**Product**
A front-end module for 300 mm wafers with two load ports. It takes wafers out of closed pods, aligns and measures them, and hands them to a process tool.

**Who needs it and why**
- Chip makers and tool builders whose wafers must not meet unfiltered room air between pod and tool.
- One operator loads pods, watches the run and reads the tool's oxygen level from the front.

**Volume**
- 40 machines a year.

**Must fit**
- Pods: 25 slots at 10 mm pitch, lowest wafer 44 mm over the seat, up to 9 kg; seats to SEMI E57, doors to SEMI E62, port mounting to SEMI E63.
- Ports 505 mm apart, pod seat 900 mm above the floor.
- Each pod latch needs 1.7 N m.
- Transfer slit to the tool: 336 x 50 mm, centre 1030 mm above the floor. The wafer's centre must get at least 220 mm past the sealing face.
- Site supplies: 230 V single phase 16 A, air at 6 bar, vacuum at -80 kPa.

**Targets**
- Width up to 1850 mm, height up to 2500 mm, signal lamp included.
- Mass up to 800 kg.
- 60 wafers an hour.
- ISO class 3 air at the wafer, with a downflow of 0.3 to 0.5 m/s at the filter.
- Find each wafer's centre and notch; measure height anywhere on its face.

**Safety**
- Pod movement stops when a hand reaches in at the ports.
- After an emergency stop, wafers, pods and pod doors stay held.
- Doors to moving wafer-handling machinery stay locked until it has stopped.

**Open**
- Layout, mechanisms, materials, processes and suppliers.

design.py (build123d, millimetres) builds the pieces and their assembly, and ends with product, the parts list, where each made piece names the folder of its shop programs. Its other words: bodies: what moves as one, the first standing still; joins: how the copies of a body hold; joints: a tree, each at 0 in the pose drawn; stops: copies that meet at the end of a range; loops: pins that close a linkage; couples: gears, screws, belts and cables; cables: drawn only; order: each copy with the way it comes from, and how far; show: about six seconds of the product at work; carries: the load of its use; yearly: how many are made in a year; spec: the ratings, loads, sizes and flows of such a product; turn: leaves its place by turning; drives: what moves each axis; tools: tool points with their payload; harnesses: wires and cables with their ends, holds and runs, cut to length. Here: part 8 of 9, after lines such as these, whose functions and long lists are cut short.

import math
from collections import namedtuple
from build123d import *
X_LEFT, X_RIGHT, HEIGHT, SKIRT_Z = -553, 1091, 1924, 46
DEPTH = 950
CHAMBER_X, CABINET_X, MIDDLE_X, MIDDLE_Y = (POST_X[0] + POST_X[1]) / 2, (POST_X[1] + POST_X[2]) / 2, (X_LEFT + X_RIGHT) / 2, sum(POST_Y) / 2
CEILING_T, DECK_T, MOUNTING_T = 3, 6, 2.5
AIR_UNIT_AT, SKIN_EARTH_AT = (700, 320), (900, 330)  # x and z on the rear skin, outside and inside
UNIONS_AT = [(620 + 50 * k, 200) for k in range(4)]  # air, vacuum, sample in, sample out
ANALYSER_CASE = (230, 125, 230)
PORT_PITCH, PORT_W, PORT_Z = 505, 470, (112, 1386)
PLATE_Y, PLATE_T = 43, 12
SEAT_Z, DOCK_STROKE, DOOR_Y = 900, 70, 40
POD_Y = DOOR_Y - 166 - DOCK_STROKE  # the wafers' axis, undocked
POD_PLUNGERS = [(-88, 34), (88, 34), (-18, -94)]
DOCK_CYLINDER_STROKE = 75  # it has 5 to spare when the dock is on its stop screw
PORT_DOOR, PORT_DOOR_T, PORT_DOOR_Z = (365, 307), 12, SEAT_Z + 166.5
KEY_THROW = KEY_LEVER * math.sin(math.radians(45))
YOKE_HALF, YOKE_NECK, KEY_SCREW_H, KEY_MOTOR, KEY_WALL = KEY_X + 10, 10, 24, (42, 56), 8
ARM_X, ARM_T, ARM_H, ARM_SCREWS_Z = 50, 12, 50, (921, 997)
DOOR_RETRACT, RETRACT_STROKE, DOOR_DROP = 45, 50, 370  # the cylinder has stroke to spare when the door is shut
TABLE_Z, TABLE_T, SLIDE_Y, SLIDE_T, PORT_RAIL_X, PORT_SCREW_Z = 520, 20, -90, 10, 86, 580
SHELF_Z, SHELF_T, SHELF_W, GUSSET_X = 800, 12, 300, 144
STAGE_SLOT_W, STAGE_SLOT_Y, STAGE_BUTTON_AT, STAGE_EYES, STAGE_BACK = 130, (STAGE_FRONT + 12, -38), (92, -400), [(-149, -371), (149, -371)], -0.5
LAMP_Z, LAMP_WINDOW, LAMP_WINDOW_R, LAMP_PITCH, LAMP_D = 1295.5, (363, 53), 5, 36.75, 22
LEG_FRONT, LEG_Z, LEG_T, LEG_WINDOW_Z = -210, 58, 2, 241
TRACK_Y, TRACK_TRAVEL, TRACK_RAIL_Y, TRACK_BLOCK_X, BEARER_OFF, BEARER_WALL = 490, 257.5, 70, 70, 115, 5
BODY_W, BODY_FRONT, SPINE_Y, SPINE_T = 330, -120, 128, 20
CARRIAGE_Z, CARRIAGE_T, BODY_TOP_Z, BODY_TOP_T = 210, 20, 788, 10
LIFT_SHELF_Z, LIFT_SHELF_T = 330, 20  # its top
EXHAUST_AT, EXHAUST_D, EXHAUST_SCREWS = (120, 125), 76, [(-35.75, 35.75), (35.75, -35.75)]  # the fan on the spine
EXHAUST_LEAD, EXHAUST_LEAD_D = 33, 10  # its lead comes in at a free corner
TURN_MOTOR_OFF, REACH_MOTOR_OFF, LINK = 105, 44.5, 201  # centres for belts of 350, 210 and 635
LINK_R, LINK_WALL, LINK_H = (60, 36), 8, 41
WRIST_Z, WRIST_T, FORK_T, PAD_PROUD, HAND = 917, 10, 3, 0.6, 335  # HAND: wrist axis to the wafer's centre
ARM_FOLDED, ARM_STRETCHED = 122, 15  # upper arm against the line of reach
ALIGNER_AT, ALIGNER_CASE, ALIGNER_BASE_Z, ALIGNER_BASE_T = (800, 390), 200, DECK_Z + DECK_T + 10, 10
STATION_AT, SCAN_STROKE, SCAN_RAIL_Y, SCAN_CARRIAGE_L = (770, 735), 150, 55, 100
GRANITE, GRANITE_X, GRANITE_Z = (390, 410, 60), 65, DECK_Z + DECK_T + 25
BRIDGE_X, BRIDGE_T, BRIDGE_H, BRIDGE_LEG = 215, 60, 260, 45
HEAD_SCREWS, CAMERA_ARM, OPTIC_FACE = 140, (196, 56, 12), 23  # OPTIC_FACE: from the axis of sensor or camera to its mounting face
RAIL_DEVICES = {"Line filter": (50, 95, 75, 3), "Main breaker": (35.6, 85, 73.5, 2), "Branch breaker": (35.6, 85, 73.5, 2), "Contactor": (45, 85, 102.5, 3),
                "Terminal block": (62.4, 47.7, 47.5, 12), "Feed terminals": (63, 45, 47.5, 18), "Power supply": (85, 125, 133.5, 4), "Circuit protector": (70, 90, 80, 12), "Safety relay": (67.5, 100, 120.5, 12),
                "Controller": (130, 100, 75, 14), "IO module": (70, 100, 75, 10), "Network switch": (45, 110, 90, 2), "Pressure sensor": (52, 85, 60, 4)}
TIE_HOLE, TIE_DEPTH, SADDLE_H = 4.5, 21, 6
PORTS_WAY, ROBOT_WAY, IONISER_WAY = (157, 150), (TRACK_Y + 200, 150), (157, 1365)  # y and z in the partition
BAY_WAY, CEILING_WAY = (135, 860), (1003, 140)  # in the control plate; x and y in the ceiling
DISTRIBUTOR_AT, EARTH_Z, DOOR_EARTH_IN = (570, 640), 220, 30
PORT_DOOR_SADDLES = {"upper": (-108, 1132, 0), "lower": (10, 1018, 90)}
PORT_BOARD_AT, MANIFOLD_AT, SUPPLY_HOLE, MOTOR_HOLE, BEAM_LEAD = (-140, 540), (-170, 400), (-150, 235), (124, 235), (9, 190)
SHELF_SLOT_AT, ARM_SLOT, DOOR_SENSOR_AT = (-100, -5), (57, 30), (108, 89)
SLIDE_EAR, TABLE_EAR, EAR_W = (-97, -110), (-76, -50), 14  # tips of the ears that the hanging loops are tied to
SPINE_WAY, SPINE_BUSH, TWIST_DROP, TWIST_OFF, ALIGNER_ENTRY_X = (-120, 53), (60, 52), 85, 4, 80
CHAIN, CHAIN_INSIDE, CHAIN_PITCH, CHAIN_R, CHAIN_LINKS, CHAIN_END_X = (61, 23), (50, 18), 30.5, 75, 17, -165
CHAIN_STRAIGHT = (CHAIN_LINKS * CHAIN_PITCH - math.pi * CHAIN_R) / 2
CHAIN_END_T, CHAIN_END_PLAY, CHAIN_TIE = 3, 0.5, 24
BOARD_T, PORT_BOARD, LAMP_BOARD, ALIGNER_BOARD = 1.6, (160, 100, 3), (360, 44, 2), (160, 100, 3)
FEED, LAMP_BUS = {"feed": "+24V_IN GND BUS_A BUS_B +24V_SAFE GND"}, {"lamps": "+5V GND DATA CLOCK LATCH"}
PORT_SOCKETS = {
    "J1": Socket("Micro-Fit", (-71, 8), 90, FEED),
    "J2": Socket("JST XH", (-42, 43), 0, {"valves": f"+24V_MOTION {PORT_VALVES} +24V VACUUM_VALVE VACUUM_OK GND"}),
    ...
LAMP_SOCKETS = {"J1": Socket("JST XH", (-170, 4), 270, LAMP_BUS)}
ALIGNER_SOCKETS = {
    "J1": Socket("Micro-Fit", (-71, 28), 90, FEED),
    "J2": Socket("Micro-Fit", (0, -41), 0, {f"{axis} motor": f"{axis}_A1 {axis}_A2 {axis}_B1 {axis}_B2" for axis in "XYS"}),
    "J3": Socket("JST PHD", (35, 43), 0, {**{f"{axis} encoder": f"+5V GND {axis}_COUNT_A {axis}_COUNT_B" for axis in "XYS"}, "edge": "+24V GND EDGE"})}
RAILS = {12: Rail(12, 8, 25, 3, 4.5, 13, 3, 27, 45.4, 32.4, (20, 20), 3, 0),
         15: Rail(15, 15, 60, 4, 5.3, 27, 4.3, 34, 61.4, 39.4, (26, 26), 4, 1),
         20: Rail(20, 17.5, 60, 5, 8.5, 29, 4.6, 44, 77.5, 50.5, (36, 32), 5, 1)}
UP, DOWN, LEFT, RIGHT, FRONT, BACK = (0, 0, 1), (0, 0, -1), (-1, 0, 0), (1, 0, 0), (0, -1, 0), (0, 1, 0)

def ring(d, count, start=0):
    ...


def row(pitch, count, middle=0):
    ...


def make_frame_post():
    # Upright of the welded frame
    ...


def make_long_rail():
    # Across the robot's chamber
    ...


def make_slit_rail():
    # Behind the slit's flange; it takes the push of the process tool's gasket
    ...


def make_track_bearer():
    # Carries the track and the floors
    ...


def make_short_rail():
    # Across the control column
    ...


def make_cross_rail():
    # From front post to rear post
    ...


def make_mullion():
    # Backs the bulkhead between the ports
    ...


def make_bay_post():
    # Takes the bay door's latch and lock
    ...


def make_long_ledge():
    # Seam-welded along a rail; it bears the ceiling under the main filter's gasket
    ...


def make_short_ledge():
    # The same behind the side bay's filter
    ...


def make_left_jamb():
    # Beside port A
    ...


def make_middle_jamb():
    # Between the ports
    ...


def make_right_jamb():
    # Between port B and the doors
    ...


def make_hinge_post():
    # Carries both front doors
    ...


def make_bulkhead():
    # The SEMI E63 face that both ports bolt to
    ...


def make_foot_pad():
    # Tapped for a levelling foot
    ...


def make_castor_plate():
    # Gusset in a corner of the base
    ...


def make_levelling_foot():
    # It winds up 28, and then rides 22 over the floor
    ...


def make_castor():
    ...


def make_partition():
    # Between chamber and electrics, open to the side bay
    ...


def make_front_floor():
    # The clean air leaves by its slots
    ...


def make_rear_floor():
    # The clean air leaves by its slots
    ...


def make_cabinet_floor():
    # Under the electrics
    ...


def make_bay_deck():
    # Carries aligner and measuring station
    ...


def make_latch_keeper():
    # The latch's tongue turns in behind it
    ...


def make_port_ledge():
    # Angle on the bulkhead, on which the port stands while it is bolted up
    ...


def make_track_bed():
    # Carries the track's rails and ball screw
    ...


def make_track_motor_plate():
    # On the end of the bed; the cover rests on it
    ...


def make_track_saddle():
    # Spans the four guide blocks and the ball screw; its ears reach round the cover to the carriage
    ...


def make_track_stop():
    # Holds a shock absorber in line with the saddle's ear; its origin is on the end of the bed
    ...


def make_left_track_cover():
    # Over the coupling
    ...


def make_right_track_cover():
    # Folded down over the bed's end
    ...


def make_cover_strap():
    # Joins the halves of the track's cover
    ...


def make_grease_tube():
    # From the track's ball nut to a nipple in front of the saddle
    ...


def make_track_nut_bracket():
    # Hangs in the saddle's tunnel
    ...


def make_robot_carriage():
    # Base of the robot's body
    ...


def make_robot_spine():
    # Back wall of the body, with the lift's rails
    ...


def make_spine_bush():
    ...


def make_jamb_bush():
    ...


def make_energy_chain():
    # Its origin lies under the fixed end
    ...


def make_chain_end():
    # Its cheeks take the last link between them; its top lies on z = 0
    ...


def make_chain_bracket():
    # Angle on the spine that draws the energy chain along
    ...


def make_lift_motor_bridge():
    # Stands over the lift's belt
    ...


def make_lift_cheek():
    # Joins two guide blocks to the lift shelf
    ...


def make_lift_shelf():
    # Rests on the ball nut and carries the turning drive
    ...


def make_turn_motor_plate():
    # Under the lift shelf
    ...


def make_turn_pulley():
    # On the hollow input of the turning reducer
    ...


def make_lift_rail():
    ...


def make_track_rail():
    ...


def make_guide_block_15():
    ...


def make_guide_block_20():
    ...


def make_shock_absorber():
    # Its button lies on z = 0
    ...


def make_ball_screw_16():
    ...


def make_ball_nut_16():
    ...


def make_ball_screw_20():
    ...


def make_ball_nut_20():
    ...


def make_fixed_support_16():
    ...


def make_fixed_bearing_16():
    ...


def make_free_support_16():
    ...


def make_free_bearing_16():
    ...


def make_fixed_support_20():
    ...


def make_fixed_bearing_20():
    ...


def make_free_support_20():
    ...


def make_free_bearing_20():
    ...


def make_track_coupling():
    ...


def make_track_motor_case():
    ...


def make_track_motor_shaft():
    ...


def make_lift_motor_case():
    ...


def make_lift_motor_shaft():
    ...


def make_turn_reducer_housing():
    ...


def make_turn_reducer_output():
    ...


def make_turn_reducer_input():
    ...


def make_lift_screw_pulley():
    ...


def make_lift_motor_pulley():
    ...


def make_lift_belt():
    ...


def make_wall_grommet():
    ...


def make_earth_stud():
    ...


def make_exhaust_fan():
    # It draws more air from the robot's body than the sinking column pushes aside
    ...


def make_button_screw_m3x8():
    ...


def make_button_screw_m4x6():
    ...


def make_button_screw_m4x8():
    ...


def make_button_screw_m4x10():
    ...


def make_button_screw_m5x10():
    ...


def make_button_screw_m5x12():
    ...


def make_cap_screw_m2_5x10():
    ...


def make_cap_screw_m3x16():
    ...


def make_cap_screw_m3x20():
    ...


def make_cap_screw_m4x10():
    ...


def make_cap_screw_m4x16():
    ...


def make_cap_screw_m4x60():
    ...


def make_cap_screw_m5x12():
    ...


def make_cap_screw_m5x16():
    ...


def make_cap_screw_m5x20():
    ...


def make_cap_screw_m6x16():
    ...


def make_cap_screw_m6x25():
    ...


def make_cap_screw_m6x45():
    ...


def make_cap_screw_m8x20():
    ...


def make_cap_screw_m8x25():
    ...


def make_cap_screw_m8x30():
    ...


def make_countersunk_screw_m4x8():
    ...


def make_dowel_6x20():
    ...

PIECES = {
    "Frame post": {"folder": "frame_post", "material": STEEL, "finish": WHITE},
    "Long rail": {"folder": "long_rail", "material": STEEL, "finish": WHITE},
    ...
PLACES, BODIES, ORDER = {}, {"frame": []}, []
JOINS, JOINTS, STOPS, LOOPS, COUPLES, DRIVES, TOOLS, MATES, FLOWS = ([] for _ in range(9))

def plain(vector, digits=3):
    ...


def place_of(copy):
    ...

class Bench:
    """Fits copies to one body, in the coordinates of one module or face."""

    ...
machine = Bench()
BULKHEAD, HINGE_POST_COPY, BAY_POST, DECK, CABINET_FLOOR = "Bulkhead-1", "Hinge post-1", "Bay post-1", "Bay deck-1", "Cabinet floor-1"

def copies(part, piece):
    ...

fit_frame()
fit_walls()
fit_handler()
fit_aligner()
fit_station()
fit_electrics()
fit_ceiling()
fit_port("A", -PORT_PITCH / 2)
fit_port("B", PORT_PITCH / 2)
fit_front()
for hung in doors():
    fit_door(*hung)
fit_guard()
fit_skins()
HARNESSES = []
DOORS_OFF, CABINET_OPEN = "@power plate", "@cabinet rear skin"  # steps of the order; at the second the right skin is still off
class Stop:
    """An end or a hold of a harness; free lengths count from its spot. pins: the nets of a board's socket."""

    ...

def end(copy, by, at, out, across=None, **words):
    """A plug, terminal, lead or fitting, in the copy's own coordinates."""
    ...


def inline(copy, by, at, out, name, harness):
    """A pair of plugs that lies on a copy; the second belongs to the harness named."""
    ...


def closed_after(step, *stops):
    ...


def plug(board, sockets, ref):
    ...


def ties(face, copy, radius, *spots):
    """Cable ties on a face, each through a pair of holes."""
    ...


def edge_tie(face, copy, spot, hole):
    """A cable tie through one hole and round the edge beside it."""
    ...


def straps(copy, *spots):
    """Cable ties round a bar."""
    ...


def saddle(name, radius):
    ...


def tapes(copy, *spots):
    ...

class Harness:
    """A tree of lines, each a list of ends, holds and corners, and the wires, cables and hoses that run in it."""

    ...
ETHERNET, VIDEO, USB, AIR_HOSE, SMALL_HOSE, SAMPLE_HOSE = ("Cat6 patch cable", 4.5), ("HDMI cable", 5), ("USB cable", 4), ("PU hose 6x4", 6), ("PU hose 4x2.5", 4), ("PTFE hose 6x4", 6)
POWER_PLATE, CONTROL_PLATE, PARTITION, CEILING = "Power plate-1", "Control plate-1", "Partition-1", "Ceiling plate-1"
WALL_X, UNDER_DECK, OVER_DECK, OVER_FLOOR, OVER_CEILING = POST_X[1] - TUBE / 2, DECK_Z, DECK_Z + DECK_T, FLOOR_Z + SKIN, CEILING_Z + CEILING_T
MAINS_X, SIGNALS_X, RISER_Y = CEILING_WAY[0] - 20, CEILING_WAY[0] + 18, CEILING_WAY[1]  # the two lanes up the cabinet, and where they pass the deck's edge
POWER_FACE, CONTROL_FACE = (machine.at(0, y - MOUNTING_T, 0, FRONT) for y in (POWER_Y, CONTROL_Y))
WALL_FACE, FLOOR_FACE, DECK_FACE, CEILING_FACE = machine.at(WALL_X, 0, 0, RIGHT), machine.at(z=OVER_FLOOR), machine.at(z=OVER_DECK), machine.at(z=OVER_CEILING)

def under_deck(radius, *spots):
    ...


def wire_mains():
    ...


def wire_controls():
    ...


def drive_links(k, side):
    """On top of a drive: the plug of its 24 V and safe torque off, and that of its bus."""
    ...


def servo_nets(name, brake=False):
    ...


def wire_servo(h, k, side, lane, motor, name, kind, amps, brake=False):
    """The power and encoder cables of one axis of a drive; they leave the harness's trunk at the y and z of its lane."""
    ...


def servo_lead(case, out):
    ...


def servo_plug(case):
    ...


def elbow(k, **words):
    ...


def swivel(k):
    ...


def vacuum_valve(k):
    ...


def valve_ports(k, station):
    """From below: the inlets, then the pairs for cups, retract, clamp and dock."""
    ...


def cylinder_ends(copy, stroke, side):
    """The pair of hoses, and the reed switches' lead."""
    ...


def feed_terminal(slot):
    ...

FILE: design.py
def wire_port_feeds():
    ports, z = (("A", 1, -PORT_PITCH / 2), ("B", 2, PORT_PITCH / 2)), PORTS_WAY[1]
    bars = row(155, 6, CHAMBER_X)[::-1]  # ties go round the bars between the floor's slots

    h, y, lane = Harness("Door lifts", "@load port B", 46), PORTS_WAY[0] - 11, (PORTS_WAY[0] + 10, 760)
    h.lay((-300, y, OVER_FLOOR + 5), *straps("Front floor-1", *((x, y, OVER_FLOOR + 5) for x in (-50, 100, 250))), *straps("Front floor-1", (425, y, OVER_FLOOR + 7)),
          (WALL_X, y, z - 5), (560, y, z), (560, y, 260), (492.5, y, 340),
          *ties(WALL_FACE, PARTITION, 7, (y, 380), (y, 500), (y, 620)), (492.5, y, 670), (550, lane[0], lane[1] - 20), (580, *lane), (700, *lane), trunk=True, cover="ties")
    for side, (port, k, x_port) in zip((-1, 1), ports):
        face, (x, hole_z) = machine.at(x_port, PLATE_Y, 0, FRONT), MOTOR_HOLE
        motor = servo_plug(f"Door lift motor case-{k}")
        h.lay(motor, face.point(0, motor.spot.Z, 155), face.point(x - 10, motor.spot.Z, 155), face.point(x, motor.spot.Z - 10, 5),
              *ties(face, f"Port plate-{k}", 5, (x, 670), (x, 535), (x, 400)), face.point(x, 370, 5), face.point(x, 305, 38), face.point(x, hole_z, 38),
              (x_port + x, y, hole_z), (x_port + x, y, OVER_FLOOR + 6))
        wire_servo(h, 1, side, lane, motor, port, "0.34 screened", 0.9, True)

    h, y = Harness("Port supplies", "@load port B", 36), PORTS_WAY[0] + 11
    wall, = ties(WALL_FACE, PARTITION, 5, (y + 5, 350))
    h.lay((-480, y, OVER_FLOOR + 6.5), *straps("Front floor-1", *((x + 55, y, OVER_FLOOR + (6.5 if x < 0 else 9)) for x in bars[:0:-1]), (390, y, OVER_FLOOR + 9)),
          (420, y, OVER_FLOOR + 9), (470, y, z), through := Stop((500, y, z), {}),
          (545, y, z), (545, y + 5, 230), (490.5, y + 5, 310), wall, *ties(WALL_FACE, PARTITION, 5, (y + 5, 450), (y + 5, 550)), (490.5, y + 5, 580), (560, RISER_Y - 15, 660),
          (570, RISER_Y - 15, 830), (607.5, 192.5, 900),
          fork := ties(CONTROL_FACE, CONTROL_PLATE, 5, (607.5, 930))[0], trunk=True)
    outlets = h.lay(through, (542, y, z), (542, 260, OVER_FLOOR + 7.5), *ties(FLOOR_FACE, CABINET_FLOOR, 7.5, (547, 320), (547, 470)),
                    end("Distributor-1", "fitting", (0, -40, 12), FRONT, pitch=11))
    for slot, (port, k, x_port) in zip((-1, 0), ports):
        face, (x, hole_z) = machine.at(x_port, PLATE_Y, 0, FRONT), SUPPLY_HOLE
        board, split = plug(f"Port board-{k}", PORT_SOCKETS, "J1"), Stop(face.point(x, 285, 30), {})
        h.lay(board, face.point(x + 2, board.spot.Z, 66), face.point(x + 5, 380, 66), face.point(x, 305, 30), split, face.point(x, hole_z, 30), (x_port + x, y, hole_z),
              (x_port + x, y, OVER_FLOOR + 7))
        h.ready(outlets, h.lay(split, face.point(x, 300, 30), face.point(x + 26, 340, 12), face.point(x + 26, MANIFOLD_AT[1] - 25, 8), valve_ports(k, 0), radius=24), AIR_HOSE, AIR_HOSE)
        terminal = h.lay(fork, (607.5, 192.5, 965), feed_terminal(slot))
        h.cable(terminal, board, "0.34 twisted screened", 1.5, FEED["feed"])


def pipe_rear():
    air, vacuum, *samples = (end(f"Bulkhead union-{k + 1}", "fitting", (0, 0, -26), DOWN) for k in range(len(UNIONS_AT)))
    inlet, outlet = (end("Dump valve-1", "fitting", (30 * way[0], 0, 32), way) for way in (LEFT, RIGHT))
    air_in, vacuum_in = (end("Distributor-1", "fitting", (x, 40, 12), BACK) for x in row(22, 2))
    z, (x, y) = OVER_FLOOR + 3, DISTRIBUTOR_AT
    regulated, union = end("Air service unit-1", "fitting", (30, 0, 32), RIGHT), end("Bulkhead union-1", "fitting", (0, 0, 12), UP)
    for name, *stops in (("Air from service unit", regulated, (union.spot.X, regulated.spot.Y, AIR_UNIT_AT[1]), (union.spot.X, DEPTH + 55, union.spot.Z), union),
                         ("Air inlet", air, (660, 810, z), *ties(FLOOR_FACE, CABINET_FLOOR, 3, (660, 770), (660, 620)), (660, 560, z), (680, 500, 280), inlet),
                         ("Air to distributor", outlet, (x - 35, 432, 280), (x - 35, y + 75, 240), (x - 11, y + 75, z + 9), air_in),
                         ("Vacuum inlet", vacuum, (x + 11, y + 175, z), *ties(FLOOR_FACE, CABINET_FLOOR, 3, (x + 11, y + 140)), vacuum_in)):
        h = Harness(name, CABINET_OPEN, 27)
        h.lay(*stops)
        h.ready(stops[0], stops[-1], AIR_HOSE)
    h, z = Harness("Sample lines", CABINET_OPEN, 30), OVER_FLOOR + 5
    first, *_, last = holds = ties(FLOOR_FACE, CABINET_FLOOR, 5, (790, 760), (910, 625), (1028, 385), (950, 345))
    h.lay(*holds[:2], (1028, 492, z), holds[2], (1028, 345, z), last)
    for union, x in zip(samples, (5, 35)):
        port = end("Oxygen analyser-1", "fitting", (x, -40, -ANALYSER_CASE[2]), DOWN)
        h.ready(h.lay(union, (750, 805, z), first), h.lay(last, (910, 345, z), (port.spot.X, 335, port.spot.Z), port), SAMPLE_HOSE)


def wire_port(port, k, x_port):
    site, board, plate, shelf = machine.at(x_port), f"Port board-{k}", f"Port plate-{k}", f"Port shelf-{k}"
    face, p, sockets = site.at(0, PLATE_Y, 0, FRONT), site.point, {ref: plug(board, PORT_SOCKETS, ref) for ref in PORT_SOCKETS}
    f, fine = face.point, "AWG26 flex"

    def lead(piece, at, out, count=k):
        return end(f"{piece}-{count}", "lead", at, out, pitch=1.1)

    def connect(h, line, device, kind="0.14", amps=0.05):
        ref = next(ref for ref, socket in PORT_SOCKETS.items() if line in socket.lines)
        (h.wires if kind.startswith("AWG") else h.cable)(sockets[ref], device, kind, amps, PORT_SOCKETS[ref].lines[line])

    h = Harness(f"{port} valves", f"@load port {port}", 15, cover="sleeve")
    connect(h, "valves", h.lay(sockets["J2"], f(-183, 498, 74), lead("Valve manifold", (0, 25, 58), UP)), "AWG24")

    h, leg = Harness(f"{port} handoff", f"@{port} leg cover", 28), f"Leg cover-{k}"
    connect(h, "handoff", h.lay(sockets["J8"], f(-183, 540, 85), f(-185, LEG_WINDOW_Z, 120), p(-150, LEG_FRONT + 8, LEG_WINDOW_Z),
                                *tapes(leg, p(-110, LEG_FRONT + 7, LEG_WINDOW_Z)), lead("Handoff sensor", (-36, 0, -9), LEFT)))

    # Two hanging loops follow the lift: one to the retract cylinder, one up the left arm into the door
    h, loop_z, arm = Harness(f"{port} door", f"@load port {port}", 30), 325, f"Door arm-{2 * k - 1}"
    to_door, to_table = *ties(face, plate, 6.5, (-104, 340)), *ties(face, plate, 4, (-80, 340))
    table, slide = (edge_tie(site.at(tip, middle - EAR_W / 2, z, FRONT), f"{piece}-{k}", (-radius, 0, -EAR_W / 2), (7, 0)) for piece, (tip, middle), z, radius in (
        ("Door lift table", TABLE_EAR, TABLE_Z + TABLE_T / 2, 4.5), ("Door slide", SLIDE_EAR, TABLE_Z + TABLE_T + RAILS[15].top + SLIDE_T / 2, 6.5)))
    at_table, at_slide = (tuple(stop.spot)[:2] for stop in (table, slide))
    x, y = -ARM_X - ARM_T, 74
    h.lay(sockets["J6"], f(-97, 570, 52), f(-97, 440, 52), f(-104, 370, 6.5), to_door)
    h.lay(sockets["J5"], f(-97, 526, 52))
    h.lay(to_door, p(-104, 36.5, loop_z - 45), (*at_slide, loop_z - 45), slide, radius=80, cover="spiral")
    *_, inside = holds = straps(arm, p(x, -30, 604), p(x, y, 680), p(x, y, 800), p(x, y, 900))
    h.lay(slide, (*at_slide, 612), p(x, -55, 604), holds[0], p(x, y, 604), *holds[1:], fork := Stop(p(x, y, 960), {}), radius=34)
    stepper = h.lay(fork, p(x, y, 990), end(f"Key motor case-{k}", "JST PHD 2x4", (-KEY_MOTOR[0] / 2, 0, 30), LEFT))
    connect(h, "key motor", stepper, "0.25 robot", 1.2)
    connect(h, "key encoder", stepper, "0.14 screened robot")
    lane, level, sensor_z = PORT_DOOR_SADDLES["upper"][0], PORT_DOOR_SADDLES["lower"][1], PORT_DOOR_Z + DOOR_SENSOR_AT[1]
    upper, lower, along = saddle(f"{port} upper", 4), saddle(f"{port} lower", 2), Stop(p(-50, 60, sensor_z), {})
    h.lay(fork, p(x, y, 985), p(lane + 8, 85, 1025), p(lane, 85, 1080), p(lane, 62, 1116), upper, radius=22)  # arches over the key yoke
    h.lay(upper, p(lane, 62, sensor_z), along, radius=20)
    connect(h, "mapping", h.lay(along, p(0, 62, sensor_z), p(0, 72, 1190), mapper := end(f"Mapping sensor-{k}", "JST PH 3", (0, 0, 0), DOWN), radius=18), "0.14 robot")
    connect(h, "pod door", h.lay(along, p(-20, 58, sensor_z), p(40, 55, sensor_z), sensor := lead("Door sensor", (16, 0, 3), RIGHT)), "0.14 robot")
    closed_after(uncovered := f"@{port} door", stepper, upper, lower, sensor, mapper)
    cups = h.lay(valve_ports(k, 1), f(-104, MANIFOLD_AT[1] - 12.5, 8), to_door, radius=20)
    to_upper_cup = (upper, p(lane, 74.5, 1171.5))
    to_lower_cup = (fork, p(x, y, 985), p(x, 70, level), p(-25, 60, level), lower, p(50, 60, level), p(110, 62, 1010), p(110, 74.5, 961.5))
    for count, way in enumerate((to_upper_cup, to_lower_cup), 2 * k - 1):
        h.ready(cups, h.lay(*way, elbow(count + 1, after=uncovered), radius=17), SMALL_HOSE)
    h.lay(f(-97, 445, 52), f(-80, 370, 4), to_table)
    h.lay(to_table, p(-80, 39, loop_z - 50), (*at_table, loop_z - 50), table, radius=60, cover="spiral")
    hoses, reeds = cylinder_ends(f"Retract cylinder-{k}", RETRACT_STROKE, 1)
    h.lay(table, (*at_table, 558), p(-62, -85, 554), p(-62, hoses.spot.Y, 554), hoses, radius=18)
    connect(h, "retract", h.lay(p(-62, reeds.spot.Y, 554), reeds, radius=18), "0.14 robot")
    h.ready(h.lay(valve_ports(k, 2), f(-80, MANIFOLD_AT[1], 6), to_table, radius=20), hoses, SMALL_HOSE, SMALL_HOSE)

    # Up through the shelf to the stage, the dock and the lamps
    h, top, (x, y), z = Harness(f"{port} stage", f"@load port {port}", 22), site.at(z=SHELF_Z + SHELF_T), SHELF_SLOT_AT, SHELF_Z + SHELF_T
    root, = ties(face, plate, 7, (x, 720))
    for ref, way in (("J3", [f(-152, 613, 50)]), ("J4", [f(-120, 613, 42)]), ("J7", [f(-183, 584, 62), f(-130, 625, 62)])):
        h.lay(sockets[ref], *way, f(x - 8, 650, 42), f(x, 698, 7), root, cover="sleeve")
    low, high = ties(face, plate, 5, (-81, 490), (-81, 610))
    h.lay(low, high, f(-81, 650, 5), f(x, 695, 7), root)
    valves = [h.lay(valve_ports(k, station), f(-81, MANIFOLD_AT[1] + row(12.5, 5)[station], 5), low) for station in (3, 4)]
    h.lay(root, f(x, 740, 7), p(x, y + 10, 785), slot := Stop(p(x, y + 10, z - 6), {}))
    hoses, reeds = cylinder_ends(f"Dock cylinder-{k}", DOCK_CYLINDER_STROKE, -1)
    h.ready(valves[1], h.lay(slot, p(x, y + 10, z + 20), p(-60, hoses.spot.Y, z + 13), hoses, radius=18), SMALL_HOSE, SMALL_HOSE)
    connect(h, "dock", h.lay(slot, p(x, y + 10, z + 16), p(-75, reeds.spot.Y, z + 10), reeds, dressed=True), fine)
    back, = ties(face, plate, 3.5, (-150, 855))
    h.lay(slot, p(x, y + 10, 840), f(-120, 855, 3.5), back, f(-213, 855, 3.5), *(sides := tapes(plate, *(f(-213, height, 3.5) for height in (920, 1070, 1220)))), radius=18)
    lamp_board = Bench(place_of(f"Lamp board-{k}"))
    lamps = Stop(lamp_board.point(LAMP_SOCKETS["J1"].at[0] - 12, LAMP_SOCKETS["J1"].at[1], BOARD_T + 3), {"board": f"Lamp board-{k}", "ref": "J1", "out": LEFT}, LEFT,
                 LAMP_BUS["lamps"].split())
    connect(h, "lamps", h.lay(sides[-1], f(-209, 1255, 6), f(-207, LAMP_Z + 4, 29.6), lamps, radius=18))
    for count, line, side, way in ((2 * k - 1, "beam", -1, [slot, p(x, y + 10, 845), f(-60, 860, 2), *tapes(plate, f(-30, 860, 1.2))]),
                                   (2 * k, "emitter", 1, [sides[-1], f(-208, 1255, 1.5), *tapes(plate, f(-150, 1255, 1), f(-30, 1255, 1))])):
        hole = BEAM_LEAD[0], PORT_DOOR_Z + side * BEAM_LEAD[1]
        connect(h, line, h.lay(*way, f(*hole, 3), f(*hole, -8), lead("Beam sensor", (BEAM_LEAD[0], 5.5 * side, -2), (0, side, 0), count), radius=6, dressed=True), fine)
    over_z = LAMP_Z + LAMP_BOARD[1] / 2 + 18
    over = tapes(plate, *(f(across, over_z, 1.5) for across in (-180, -40, 110)))
    for count, side, way in ((2 * k - 1, "left", [sides[-1], f(-205, 1255, 1.5), f(-200, over_z, 1.5), over[0]]), (2 * k, "right", over)):
        emitter = lead("Pod emitter", (0, -2.5, 4.5), FRONT, count)
        connect(h, f"{side} pod emitter", h.lay(*way, (emitter.spot.X, emitter.spot.Y, over_z), emitter, radius=10, dressed=True), fine)
    under, far = tapes(plate, *(f(across, 840, 1.5) for across in (-30, 100, 170))), tapes(plate, f(175, over_z, 1.5))
    ways = {"left": ([back, f(-200.5, 850, 4.5)], [sides[-1], f(-203, 1255, 1.5), f(-201, 1284, 3), f(-189.5, 1284, 4.5)]),
            "top": ([sides[-1], f(-223, 1230, 4.5)], [*far, f(207, over_z, 1.5), *tapes(plate, f(207, 1290, 1.5)), f(207, 1225, 3), f(223, 1225, 4.5)]),
            "right": ([slot, p(x, y + 10, 835), f(-65, 840, 2), *under, f(200.5, 840, 4.5)], [*far, f(189.5, over_z, 4.5)])}
    h.lay(over[-1], *far, dressed=True)
    for count, (side, pair) in enumerate(ways.items(), 3 * k - 2):
        for piece, line, way, out in zip(("Obstacle sensor", "Obstacle emitter"), ("eye", "eye emitter"), pair, (RIGHT, LEFT) if side == "top" else (FRONT, FRONT)):
            connect(h, f"{side} {line}", h.lay(*way, lead(piece, (2.5 * out[0], 2.5 * out[1], 4.5), out, count), radius=6, dressed=True), fine)
    front_y, fixed = -320, ties(top, shelf, 4, (-84, -195))[0]
    h.lay(slot, p(x, y + 10, z + 20), p(x - 15, -55, z + 7), split := ties(top, shelf, 7, (x - 16, -75))[0], *ties(top, shelf, 4.5, (-120, -220)), p(-120, front_y, z + 4),
          *ties(top, shelf, 4, (-60, front_y), (65, front_y)),
          p(STAGE_EYES[1][0], front_y, z + 5), pod := lead("Pod sensor", (0, 2.5, 4.5), BACK, 2 * k))
    connect(h, "right pod", pod)
    connect(h, "left pod", h.lay(p(-120, -280, z + 4), lead("Pod sensor", (0, 2.5, 4.5), BACK, 2 * k - 1)))
    connect(h, "tag", h.lay(p(0, front_y, z + 4), lead("Tag reader", (0, 15, 10), BACK)), "0.14 twisted", 0.1)
    connect(h, "button", h.lay(p(STAGE_BUTTON_AT[0], front_y, z + 6), p(*STAGE_BUTTON_AT, z + 10), lead("Access button", (0, 0, -20), DOWN)), fine)
    riser, = ties(site.at(2 - STAGE_SLOT_W / 2, 0, 0, LEFT), f"Dock riser-{k}", 4.5, (235, 868))
    h.lay(split, p(-116, -115, z + 6), p(-84, -165, z + 4), fixed)
    h.lay(fixed, p(-84, -272, z + 4), p(-67.5, -272, 868), riser, radius=30, cover="braid")
    clamp = h.lay(riser, p(-67.5, -208, 868), inside := Stop(p(-35, -208, 868), {}), p(0, -208, 868), end(f"Clamp cylinder-{k}", "fitting", (0, -26, -22), FRONT, pitch=10), radius=18)
    h.ready(valves[0], clamp, SMALL_HOSE, SMALL_HOSE)
    connect(h, "clamp", h.lay(inside, p(-10, -208, 872), lead("Clamp cylinder", (-8, -14.5, -10), FRONT), radius=12), fine)
    for count, (plunger_x, plunger_y) in enumerate(POD_PLUNGERS):
        out = BACK if plunger_y < 0 else RIGHT if plunger_x < 0 else LEFT
        way = [p(-18, -230, 875)] if plunger_y < 0 else [p(0.3 * plunger_x, -185, 884), p(0.8 * plunger_x, -183, 886.5)]
        connect(h, f"plunger {count + 1}", h.lay(inside, p(-20, -208, 868), *way, lead("Pod plunger", (5 * out[0], 5 * out[1], -13.5), out, 3 * k - 2 + count), radius=8,
                                                 dressed=True), fine)

def wire_robot():
    h, (y, z), lane, spine = Harness("Robot", DOORS_OFF, 50), ROBOT_WAY, (222, UNDER_DECK - 10), "Robot spine-1"
    floor_z, face, x = OVER_FLOOR + 10, machine.at(0, TRACK_Y + SPINE_Y, 0, FRONT), SPINE_WAY[0]
    chain_z = OVER_FLOOR + CHAIN[1] / 2 + 2 * CHAIN_R
    fixed, = ties(FLOOR_FACE, "Rear floor-1", CHAIN[1] / 2, (CHAIN_END_X, y))
    moving, = ties(Bench(place_of("Chain end-1")).at(CHAIN_TIE, 0, -CHAIN_END_T, DOWN), "Chain end-1", CHAIN[1] / 2, (0, 0))
    inside = Stop((x, TRACK_Y + SPINE_Y + 10, chain_z), {})
    h.lay(inside, (x, y, chain_z), moving)
    bend = place_of("Energy chain-1").position.X - CHAIN_STRAIGHT - CHAIN_R
    h.lay(moving, (bend, y, chain_z), (bend, y, fixed.spot.Z), fixed, radius=CHAIN_R, chain=True)
    h.lay(fixed, *ties(FLOOR_FACE, "Rear floor-1", 11, *((x, y) for x in row(140, 4, 175))), (420, y, floor_z), (470, y, z), (550, y, z), (550, y - 130, z + 60), (495.5, 440, z + 60),
          *ties(WALL_FACE, PARTITION, 10, (400, z + 60), (290, z + 60)), (495.5, 215, z + 60),
          *ties(WALL_FACE, PARTITION, 10, (215, 300), (215, 440), (215, 580)), (495.5, 215, 640), (570, *lane), *under_deck(10, (620, lane[0])), *under_deck(7, (762, lane[0])),
          (900, *lane), trunk=True, cover="ties")
    track = h.lay(motor := servo_plug("Track motor case-1"), (motor.spot.X, y - 47, motor.spot.Z), (-390, y - 45, floor_z - 5),
                  *ties(FLOOR_FACE, "Rear floor-1", 5, *((x, y - 45) for x in row(106, 4, -181))), (10, y - 45, floor_z - 2), (60, y, floor_z + 1), radius=42)
    wire_servo(h, 2, -1, lane, track, "TRACK", "0.5 screened", 2.8)
    base = machine.at(0, TRACK_Y, CARRIAGE_Z + CARRIAGE_T)
    holds = ties(base, "Robot carriage-1", 5.5, (x + 10, 10), (-55, -38), (55, -38))
    lift = h.lay(inside, (x, TRACK_Y + 95, chain_z), base.point(x + 10, 30, 5.5), holds[0], base.point(x + 10, -38, 5.5), *holds[1:],
                 base.point(120, -42, 5.5), base.point(120, 14, 75), servo_lead("Lift motor case-1", DOWN), radius=44)
    wire_servo(h, 2, 1, lane, lift, "LIFT", "0.5 screened robot", 2.8, True)

    fan, supply = end("Exhaust fan-1", "lead", (-EXHAUST_LEAD, -EXHAUST_LEAD, 0), DOWN, pitch=1.5), drive_links(1, -1)[0]
    leads = Harness("Exhaust fan lead", "@robot body", 12, cover="twisted")
    feed, own = inline("Robot carriage-1", "JST SM 2", (158, 20, CARRIAGE_T + 4), FRONT, "fan_plug", leads.name)
    leads.wires(own, leads.lay(own, base.point(158, 100, 4), base.point(157, 100, EXHAUST_AT[1] - EXHAUST_LEAD), fan), "AWG24", 0.3, "+24V GND")
    h.lay(feed, base.point(158, -38, 4), holds[-1], radius=26)
    h.lay((supply.spot.X + 42, *lane), (supply.spot.X + 42, supply.spot.Y - 55, lane[1]), (supply.spot.X, supply.spot.Y, lane[1]), supply, radius=26)
    closed_after("Robot top-1", feed)
    supply.entry["fitted_in_place"] = own.entry["fitted_in_place"] = True
    h.cable(supply, feed, "0.25 robot", 0.3, "+24V GND")

    # Two standing loops follow the lift; single wires take the twist up the column
    turn = servo_lead("Arm motor case-1", UP)
    shelf, = ties(Bench(place_of("Lift shelf-1")).at(-140, up=LEFT), "Lift shelf-1", 5, (10, -LIFT_SHELF_T / 2))
    for hold, lane_x in ((straps("Arm motor case-1", plain(turn.spot + Vector(0, 0, 18)))[0], -128), (shelf, -150)):
        first, low = ties(face, spine, 4.5, (lane_x, 420), (lane_x, hold.spot.Z + 55))
        closed_after("Robot top-1", first, low, hold, turn, lift, *holds)
        h.lay(inside, (x, TRACK_Y + 90, chain_z), (lane_x, TRACK_Y + 90, 345), (lane_x, low.spot.Y, 395), first, low, radius=36)
        h.lay(low, (lane_x, low.spot.Y, hold.spot.Z + 175), (hold.spot.X, hold.spot.Y, hold.spot.Z + 175), hold, *[turn] * (hold is not shelf), radius=70, cover="spiral")
    wire_servo(h, 3, -1, lane, turn, "TURN", "0.25 screened robot", 0.9)
    leads, bracket, reach = Harness("Reach leads", "@reach drive", 14), "Twist bracket-1", servo_lead("Arm motor case-2", UP)
    feed, own = inline(bracket, "Micro-Fit 2x4", (-50, 3, 15 - TWIST_DROP), LEFT, "reach_plug", leads.name)
    own.entry["fitted_in_place"] = True
    wire_servo(h, 3, 1, lane, h.lay(shelf, (shelf.spot.X, shelf.spot.Y + 6, feed.spot.Z), feed, radius=38), "REACH", "0.25 screened robot", 0.9)
    anchor, = ties(Bench(place_of(bracket)).at(0, -TWIST_OFF, up=BACK), bracket, TWIST_OFF, (0, 28 - TWIST_DROP))
    strap, = straps("Arm motor case-2", plain(reach.spot + Vector(3, 0, -22)))
    leads.lay(own, (0, TRACK_Y, own.spot.Z), anchor, (0, TRACK_Y, 485), *((x, TRACK_Y + y, z) for (x, y), z in zip(ring(80, 4, 90), row(45, 4, 595))),
              (reach.spot.X + 3, TRACK_Y, 705), strap, reach, radius=25)
    closed_after("@reach motor", strap, reach)
    closed_after("Robot top-1", feed)
    for size, amps, nets in zip(("AWG22 flex", "AWG26 flex"), (0.9, 0.15), servo_nets("REACH")):
        leads.wires(own, reach, size, amps, nets)

    # The fork's vacuum follows the reach motor's wires, and goes on through both links
    upper, fore = (Bench(place_of(link)).point for link in ("Upper arm-1", "Forearm-1"))
    feed, own = inline(bracket, "fitting", (-35, -1, 5 - TWIST_DROP), LEFT, "fork_union", leads.name)
    h.ready(h.lay((525, y, z), (590, y + 5, 200), (610, 615, 200), vacuum_valve(2), radius=25), h.lay(shelf, (shelf.spot.X, shelf.spot.Y, feed.spot.Z), feed, radius=38), SMALL_HOSE)
    roof, hose_z = saddle("upper arm", 2), LINK_H - LINK_WALL - SADDLE_H - 2
    leads.lay(own, (0, TRACK_Y, own.spot.Z), anchor)
    leads.ready(own, leads.lay(strap, (strap.spot.X, TRACK_Y, strap.spot.Z + 10), (2, TRACK_Y, strap.spot.Z + 28), (0, TRACK_Y, 820),
                               upper(0, 0, hose_z + 5), upper(42, 0, hose_z + 5), upper(62, 0, hose_z), roof, upper(90, 0, hose_z), upper(145, 0, 2.5), swivel(1), radius=18), SMALL_HOSE)
    closed_after("Rotary elbow body-1", roof)
    closed_after("Robot top-1", feed)
    h, start = Harness("Forearm hose", "Rotary elbow body-2", 25), elbow(1)
    h.ready(start, h.lay(start, fore(125, 0, 2.5), swivel(2)), SMALL_HOSE)


def wire_bay():
    x, z, board, base = CABINET_X + BAY_WAY[0], BAY_WAY[1], "Aligner board-1", Bench(place_of("Aligner base-1")).at(z=ALIGNER_BASE_T)
    h, p = Harness("Aligner", DOORS_OFF, 20), base.point
    motors, signals = (plug(board, ALIGNER_SOCKETS, ref) for ref in ("J2", "J3"))
    entry, = ties(base, "Aligner base-1", 4.5, (ALIGNER_ENTRY_X, -80))
    h.lay(motors, (x - 20, 149, z), way := Stop((x - 20, 185, z), {}), (x - 20, 225, z), p(ALIGNER_ENTRY_X, -115, 4.5), entry, cover="braid")
    h.lay(signals, (x - 20, 155, z), way, cover="braid")
    leads = {"X": h.lay(entry, p(ALIGNER_ENTRY_X, -60, 4.5), end("Stepper case-1", "lead", (-14, 0, 28), LEFT, UP, pitch=1.5), radius=12),
             "Y": h.lay(entry, p(ALIGNER_ENTRY_X, -55, 4.5), p(80, -40, 72), p(80, 73, 72), end("Stepper case-2", "lead", (-14, 0, 28), LEFT, UP, pitch=1.5), slack=4),
             "S": h.lay(entry, p(ALIGNER_ENTRY_X, -55, 4.5), p(80, -65, 140), p(0, -70, 140), end("Spin motor case-1", "lead", (-21, 0, -25), LEFT, pitch=1.5), slack=4)}
    closed_after("@aligner spindle", entry, *leads.values())
    for axis, motor in leads.items():
        h.wires(motors, motor, "AWG24 flex", 1.2 if axis == "S" else 0.7, ALIGNER_SOCKETS["J2"].lines[f"{axis} motor"])
        h.wires(signals, motor, "AWG26 flex", 0.05, ALIGNER_SOCKETS["J3"].lines[f"{axis} encoder"])
    sensor = h.lay(way, (x - 20, 225, z), p(180, -60, 34), p(180, -16, 60), *straps("Edge sensor post-1", p(180, -16, 100)), p(180, -16, 125), p(185, -32, 150),
                   end("Edge sensor-1", "lead", (5, -7, -15), FRONT), radius=16)
    h.cable(signals, sensor, "0.14", 0.1, ALIGNER_SOCKETS["J3"].lines["edge"])

    h, supply = Harness("Aligner supply", DOORS_OFF, 30), plug(board, ALIGNER_SOCKETS, "J1")
    terminal = feed_terminal(1)
    h.lay(terminal, (terminal.spot.X, 150, 950), (terminal.spot.X + 25, 130, supply.spot.Z), supply)
    h.cable(terminal, supply, "0.34 twisted screened", 1.5, FEED["feed"])

    # A lying loop follows the scanning stage
    h, stone_z, carriage = Harness("Measuring stage", DOORS_OFF, 38), GRANITE_Z + GRANITE[2] + SADDLE_H + 6.5, Bench(place_of("Scan carriage-1")).at(z=12)
    moving, fixed = edge_tie(carriage, "Scan carriage-1", (-35, -81.5, -6), (-35, -69)), saddle("granite", 6.5)
    coil, spindle = end("Scan coil-1", "lead", (40, 0, 22), RIGHT, pitch=1.2), end("Spindle case-1", "lead", (40, 0, 25), RIGHT, UP, pitch=1.2)
    for motor in (coil, spindle):
        h.lay(motor, carriage.point(82, 0, motor.spot.Z - carriage.point()[2]), carriage.point(82, -81.5, -6), moving)
    h.lay(moving, (665, moving.spot.Y, moving.spot.Z), (665, 545, stone_z), fixed, radius=60, cover="spiral")
    h.lay(fixed, (x, 545, stone_z + 3), (x, 485, stone_z + 3), (x, 435, 832.5), *ties(base, "Aligner base-1", 6.5, (x - ALIGNER_AT[0], 0)), (x, 330, 832.5), (x, 250, z),
          (x, RISER_Y + 5, z), (x, RISER_Y + 5, 700), trunk=True, cover="ties")
    wire_servo(h, 4, -1, (RISER_Y + 5, 770), coil, "SCAN", "0.25 screened robot", 1.5)
    wire_servo(h, 4, 1, (RISER_Y + 5, 770), spindle, "SPIN", "0.25 screened robot", 1.5)

    # Vacuum up the partition and through the deck to both chucks
    lane, under, to_aligner, to_station = 474, UNDER_DECK - 4, (860, 474), (880, 508)
    first, *_, last = holds = [*ties(WALL_FACE, PARTITION, 4, (lane, 340), (lane, 480), (lane, 620)), (489.5, lane, 670), (560, lane, 745), (560, lane, under),
                               *under_deck(4, (600, lane), (700, lane), (800, lane))]
    h.lay(*holds, radius=20)
    DECK_FACE.bore(DECK, "clear", [to_aligner, to_station], 0, 10, DECK_T)
    base.bore("Aligner base-1", "clear", [(to_aligner[0] - ALIGNER_AT[0], to_aligner[1] - ALIGNER_AT[1])], 0, 10, ALIGNER_BASE_T)
    aligner, station = end("Spin motor case-1", "fitting", (15, 0, -52.5), RIGHT, after="@aligner spindle"), end("Spindle case-1", "fitting", (45, 0, 4), RIGHT)
    h.lay(last, (*to_aligner, under), (*to_aligner, aligner.spot.Z), (aligner.spot.X, 460, aligner.spot.Z), aligner, radius=26, slack=6)
    h.lay(last, (*to_station, under), (*to_station, stone_z), (850, fixed.spot.Y, stone_z), fixed, radius=20)
    h.lay(station, carriage.point(75, 0, 16), carriage.point(75, -81.5, -6), moving, radius=25)
    for k, chuck in enumerate((aligner, station)):
        h.ready(h.lay(vacuum_valve(k), (489.5, lane, 300), first, radius=30), chuck, SMALL_HOSE)

    h, top = Harness("Optics", DOORS_OFF, 28), GRANITE_Z + GRANITE[2] + BRIDGE_H + 4
    way, holds = Stop((x + 20, 185, z), {}), tapes("Granite bridge-1", (1000, 525, 930), (1000, 525, 1060), (1000, 620, top))
    h.lay(way, (x + 20, 230, z), (1020, 300, OVER_DECK + 4), *ties(DECK_FACE, DECK, 4, (1020, 340), (1020, 470)), (1015, 520, OVER_DECK + 4), (1000, 524, 900), *holds[:2],
          (1000, 525, 1090), (1000, 505, top + 22), (1000, 590, top), holds[2], (1000, 760, top), trunk=True)
    arm_y, arm_z = STATION_AT[1] - OPTIC_FACE - CAMERA_ARM[2] / 2, top - 5.5
    along_arm = [(1000, arm_y, top), (940, arm_y, top), *tapes("Camera arm-1", (860, arm_y, arm_z)), (820, arm_y, arm_z)]
    for depth, copy, height, (*route, rise) in ((15, "Camera-1", 172, along_arm), (40, "Sensor head-1", 130, [(1000, STATION_AT[1], top)])):
        port, optic = end("Network switch-1", "RJ45", (-11, -RAIL_DEVICES["Network switch"][1] / 2, depth), FRONT, keyed="labels"), end(copy, "RJ45", (0, 0, height), UP, keyed="labels")
        h.ready(h.lay(port, (x + 20, 150, z), way), h.lay(*route, rise, (*rise[:2], optic.spot.Z + 28), optic), ETHERNET)


wire_mains()
wire_controls()
wire_port_feeds()
pipe_rear()
wire_port("A", 1, -PORT_PITCH / 2)
wire_port("B", 2, PORT_PITCH / 2)
wire_robot()
wire_bay()


# ---- Product

def reach_for(distance):
    """The reach joint's angle that puts the wafer's centre so far from the column."""
    return round(ARM_FOLDED - math.degrees(math.acos((distance - HAND) / (2 * LINK))), 1)


def both_ports(**moves):
    return {f"{port} {joint.replace('_', ' ')}": value for port in "AB" for joint, value in moves.items()}


TO_ALIGNER = Vector(ALIGNER_AT) - Vector(PORT_PITCH / 2, TRACK_Y)

product = {
    "name": "Wafer EFEM with two load ports",
    "yearly": 40,
    "pieces": PIECES,
    "bodies": BODIES,
    "joins": JOINS,
    "joints": JOINTS,
    "stops": STOPS,
    "loops": LOOPS,
    "couples": COUPLES,
    "drives": DRIVES,
    "tools": TOOLS,
    # Supplies
    #   230 V 16 A, 3 x 2.5: mains gland, isolator, line filter, main breaker, terminals
    #   Earth, never switched: from the cord to a stud on the frame, from a second stud to filter and terminals; bonds to rear skin, right skin, partition, cabinet floor and roof, and across each door's hinge
    #   230 V 10 A through the contactor, 2.5 mm2: four servo drives of two axes each
    #   230 V, four branch breakers of 6 A, 1 mm2: both fan filter units, cabinet fan, oxygen analyser, power supply
    #   24 V 20 A, 6 mm2 to the circuit protector, whose channels feed computer, screens, controller, IO modules, safety relay, network switch and the boards
    #   24 V 5 A from one more channel, through the safety relay's four contacts: valve coils and stepper choppers of each port and of the aligner, and the dump valve
    #   Air 6 bar, 6 x 4: lockable service unit outside the rear skin, union, dump valve, distributor, each port's valves. Vacuum -80 kPa: union, distributor
    # Loads, each with its drive or input and its cable
    #   Door lift motors with brakes: drive 1; 6 x 0.34 and 4 x 0.14 screened, along the front floor
    #   Track motor, lift motor with brake: drive 2; 0.5 and 0.14 screened, along the rear floor and through the energy chain
    #   Turn and reach motors: drive 3; 0.25 and 0.14 screened, through the chain and two standing loops; single wires up the column
    #   Scan coil and spindle: drive 4; 0.25 and 0.14 screened, through the control plate and a lying loop
    #   Robot's exhaust fan: 24 V from the drives' loop; 2 x 0.25 through the chain
    #   Port boards and aligner board: feed terminals, bus from the second IO module; 6 x 0.34 twisted and screened
    #   Valves, key stepper, reed switches, plungers, beam, obstacle, pod, door, mapping and handoff sensors, tag reader, button, lamps: port board
    #   Dock, clamp and retract cylinders, suction cups: port's valves, whose pilot checks shut the air in at both ends of each cylinder without current; hoses 4 x 2.5
    #     A broken obstacle beam drops the dock's valve
    #   Vacuum of the fork and both chucks: valves on the distributor, from the second IO module, 8 x 0.25; hoses 4 x 2.5
    #   Aligner steppers and edge sensor: aligner board; AWG24 and AWG26 in braid
    #   Guard locks of service door and bay door: safety relay, which releases them 2 s after a stop; 6 x 0.25
    #   Stop button, two door switches, area sensor, reset button: safety relay, which drops the actuators' 24 V and the air, lets the drives brake for 0.5 s,
    #     and then drops their torque and the contactor; 4 x 0.25
    #     The area sensor is muted while both docks stand at an end of their stroke
    #   Selector, tower, ioniser, fan speeds, pendant socket: IO modules; 0.25 and 0.14 cables. Pressure sensor: controller
    #   Screens, keyboard: computer; video and USB cables. Camera, sensor head, controller: network switch
    "cables": [],
    "harnesses": [harness.entry() for harness in HARNESSES],
    "order": ORDER,
    "carries": [{"on": [f"Dock plate-{k}"], "newtons": 90} for k in (1, 2)],
    "show": [
        {"move": {**both_ports(clamp=90), "reach": ARM_FOLDED - ARM_STRETCHED}, "seconds": 0.7},
        {"move": {"reach": 0}, "seconds": 0.6},
        {"move": {**both_ports(dock=DOCK_STROKE), "track": PORT_PITCH / 2, "turn": round(-math.degrees(math.atan2(TO_ALIGNER.X, TO_ALIGNER.Y)), 1)}, "seconds": 1},
        {"move": {**both_ports(latch=round(2 * KEY_THROW, 2)), "reach": reach_for(TO_ALIGNER.length), "scan": SCAN_STROKE, "measuring spin": 720}, "seconds": 0.8},
        {"move": {**both_ports(door_retract=DOOR_RETRACT), "aligner spin": 360, "aligner x": 4, "aligner y": -4}, "seconds": 0.8},
        {"move": {**both_ports(door_lift=-DOOR_DROP / 2), "reach": 0, "scan": 0}, "seconds": 0.8},
        {"move": {**both_ports(door_lift=-DOOR_DROP), "turn": -180, "lift": 120}, "seconds": 0.8},
        {"move": {"reach": reach_for(TRACK_Y - POD_Y - DOCK_STROKE), "main fan": 1440, "bay fan": 1440}, "seconds": 1},
        {"move": {"lift": 110}, "seconds": 0.3},
        {"move": {"reach": 0}, "seconds": 0.7},
        {"move": {"track": -PORT_PITCH / 2, "lift": -82}, "seconds": 0.9},
        {"move": {"reach": reach_for(TRACK_Y - POD_Y - DOCK_STROKE)}, "seconds": 0.9},
    ],
    "spec": {
        "grams": 700000,
        "size": [X_RIGHT - X_LEFT, None, 2225],
        "wafer": 300, "volts": 230, "watts": 1500, "bar": 6, "range_c": [20, 30],
        "work": [{"drive": f"{port} latch", "by": "motor", "out": f"{port} left key", "travel": 90, "newtons": 2 * 1700, "rated": 280} for port in "AB"],  # both keys, SEMI E62
        "mates": MATES,
        "flows": FLOWS,
    },
}

if __name__ == "__main__":
    assembly = Compound(children=[
        *copies(make_frame_post(), "Frame post"),  # Frame post
        *copies(make_cross_rail(), "Cross rail"),  # Cross rail
        *copies(make_short_rail(), "Short rail"),  # Short rail
        *copies(make_long_rail(), "Long rail"),  # Long rail
        *copies(make_track_bearer(), "Track bearer"),  # Track bearer
        *copies(make_slit_rail(), "Slit rail"),  # Slit rail
        *copies(make_bay_post(), "Bay post"),  # Bay post
        *copies(make_long_ledge(), "Long ledge"),  # Long ledge
        *copies(make_short_ledge(), "Short ledge"),  # Short ledge
        *copies(make_mullion(), "Mullion"),  # Mullion
        *copies(make_bulkhead(), "Bulkhead"),  # Bulkhead
        *copies(make_left_jamb(), "Left jamb"),  # Left jamb
        *copies(make_middle_jamb(), "Middle jamb"),  # Middle jamb
        *copies(make_right_jamb(), "Right jamb"),  # Right jamb
        *copies(make_port_ledge(), "Port ledge"),  # Port ledge
        *copies(make_hinge_post(), "Hinge post"),  # Hinge post
        *copies(make_latch_keeper(), "Latch keeper"),  # Latch keeper
        *copies(make_earth_stud(), "Earth stud"),  # Earth stud
        *copies(make_foot_pad(), "Foot pad"),  # Foot pad
        *copies(make_castor_plate(), "Castor plate"),  # Castor plate
        *copies(make_castor(), "Castor"),  # Castor
        *copies(make_levelling_foot(), "Levelling foot"),  # Levelling foot
        *copies(make_bay_deck(), "Bay deck"),  # Bay deck
        *copies(make_partition(), "Partition"),  # Partition
        *copies(make_button_screw_m5x10(), "Button screw M5x10"),  # Button screw M5x10
        *copies(make_wall_grommet(), "Wall grommet"),  # Wall grommet
        *copies(make_front_floor(), "Front floor"),  # Front floor
        *copies(make_rear_floor(), "Rear floor"),  # Rear floor
        *copies(make_energy_chain(), "Energy chain"),  # Energy chain
        *copies(make_button_screw_m3x8(), "Button screw M3x8"),  # Button screw M3x8
        *copies(make_cabinet_floor(), "Cabinet floor"),  # Cabinet floor
        *copies(make_jamb_bush(), "Jamb bush"),  # Jamb bush
        *copies(make_button_screw_m5x12(), "Button screw M5x12"),  # Button screw M5x12
        *copies(make_track_bed(), "Track bed"),  # Track bed
        *copies(make_track_rail(), "Track rail"),  # Track rail
        *copies(make_cap_screw_m5x16(), "Cap screw M5x16"),  # Cap screw M5x16
        *copies(make_guide_block_20(), "Guide block 20"),  # Guide block 20
        *copies(make_ball_screw_20(), "Ball screw 20"),  # Ball screw 20
        *copies(make_ball_nut_20(), "Ball nut 20"),  # Ball nut 20
        *copies(make_track_nut_bracket(), "Track nut bracket"),  # Track nut bracket
        *copies(make_cap_screw_m5x20(), "Cap screw M5x20"),  # Cap screw M5x20
        *copies(make_fixed_support_20(), "Fixed support 20"),  # Fixed support 20
        *copies(make_fixed_bearing_20(), "Fixed bearing 20"),  # Fixed bearing 20
        *copies(make_free_support_20(), "Free support 20"),  # Free support 20
        *copies(make_free_bearing_20(), "Free bearing 20"),  # Free bearing 20
        *copies(make_track_coupling(), "Track coupling"),  # Track coupling
        *copies(make_cap_screw_m4x10(), "Cap screw M4x10"),  # Cap screw M4x10
        *copies(make_cap_screw_m6x45(), "Cap screw M6x45"),  # Cap screw M6x45
        *copies(make_track_motor_plate(), "Track motor plate"),  # Track motor plate
        *copies(make_cap_screw_m6x25(), "Cap screw M6x25"),  # Cap screw M6x25
        *copies(make_track_motor_case(), "Track motor case"),  # Track motor case
        *copies(make_track_motor_shaft(), "Track motor shaft"),  # Track motor shaft
        *copies(make_grease_tube(), "Grease tube"),  # Grease tube
        *copies(make_track_saddle(), "Track saddle"),  # Track saddle
        *copies(make_cap_screw_m6x16(), "Cap screw M6x16"),  # Cap screw M6x16
        *copies(make_track_stop(), "Track stop"),  # Track stop
        *copies(make_cap_screw_m8x30(), "Cap screw M8x30"),  # Cap screw M8x30
        *copies(make_shock_absorber(), "Shock absorber"),  # Shock absorber
        *copies(make_left_track_cover(), "Left track cover"),  # Left track cover
        *copies(make_cover_strap(), "Cover strap"),  # Cover strap
        *copies(make_right_track_cover(), "Right track cover"),  # Right track cover
        *copies(make_button_screw_m4x6(), "Button screw M4x6"),  # Button screw M4x6
        *copies(make_button_screw_m4x8(), "Button screw M4x8"),  # Button screw M4x8
        *copies(make_robot_carriage(), "Robot carriage"),  # Robot carriage
        *copies(make_robot_spine(), "Robot spine"),  # Robot spine
        *copies(make_dowel_6x20(), "Dowel 6x20"),  # Dowel 6x20
        *copies(make_cap_screw_m8x25(), "Cap screw M8x25"),  # Cap screw M8x25
        *copies(make_spine_bush(), "Spine bush"),  # Spine bush
        *copies(make_exhaust_fan(), "Exhaust fan"),  # Exhaust fan
        *copies(make_cap_screw_m4x60(), "Cap screw M4x60"),  # Cap screw M4x60
        *copies(make_chain_bracket(), "Chain bracket"),  # Chain bracket
        *copies(make_button_screw_m4x10(), "Button screw M4x10"),  # Button screw M4x10
        *copies(make_chain_end(), "Chain end"),  # Chain end
        *copies(make_countersunk_screw_m4x8(), "Countersunk screw M4x8"),  # Countersunk screw M4x8
        *copies(make_lift_rail(), "Lift rail"),  # Lift rail
        *copies(make_cap_screw_m4x16(), "Cap screw M4x16"),  # Cap screw M4x16
        *copies(make_guide_block_15(), "Guide block 15"),  # Guide block 15
        *copies(make_ball_screw_16(), "Ball screw 16"),  # Ball screw 16
        *copies(make_ball_nut_16(), "Ball nut 16"),  # Ball nut 16
        *copies(make_fixed_support_16(), "Fixed support 16"),  # Fixed support 16
        *copies(make_fixed_bearing_16(), "Fixed bearing 16"),  # Fixed bearing 16
        *copies(make_free_support_16(), "Free support 16"),  # Free support 16
        *copies(make_free_bearing_16(), "Free bearing 16"),  # Free bearing 16
        *copies(make_lift_screw_pulley(), "Lift screw pulley"),  # Lift screw pulley
        *copies(make_cap_screw_m2_5x10(), "Cap screw M2.5x10"),  # Cap screw M2.5x10
        *copies(make_lift_motor_bridge(), "Lift motor bridge"),  # Lift motor bridge
        *copies(make_lift_motor_case(), "Lift motor case"),  # Lift motor case
        *copies(make_lift_motor_shaft(), "Lift motor shaft"),  # Lift motor shaft
        *copies(make_cap_screw_m5x12(), "Cap screw M5x12"),  # Cap screw M5x12
        *copies(make_lift_motor_pulley(), "Lift motor pulley"),  # Lift motor pulley
        *copies(make_lift_belt(), "Lift belt"),  # Lift belt
        *copies(make_lift_shelf(), "Lift shelf"),  # Lift shelf
        *copies(make_lift_cheek(), "Lift cheek"),  # Lift cheek
        *copies(make_cap_screw_m8x20(), "Cap screw M8x20"),  # Cap screw M8x20
        *copies(make_turn_reducer_housing(), "Turn reducer housing"),  # Turn reducer housing
        *copies(make_turn_reducer_output(), "Turn reducer output"),  # Turn reducer output
        *copies(make_turn_reducer_input(), "Turn reducer input"),  # Turn reducer input
        *copies(make_turn_pulley(), "Turn pulley"),  # Turn pulley
        *copies(make_cap_screw_m3x20(), "Cap screw M3x20"),  # Cap screw M3x20
        *copies(make_cap_screw_m3x16(), "Cap screw M3x16"),  # Cap screw M3x16
        *copies(make_turn_motor_plate(), "Turn motor plate"),  # Turn motor plate
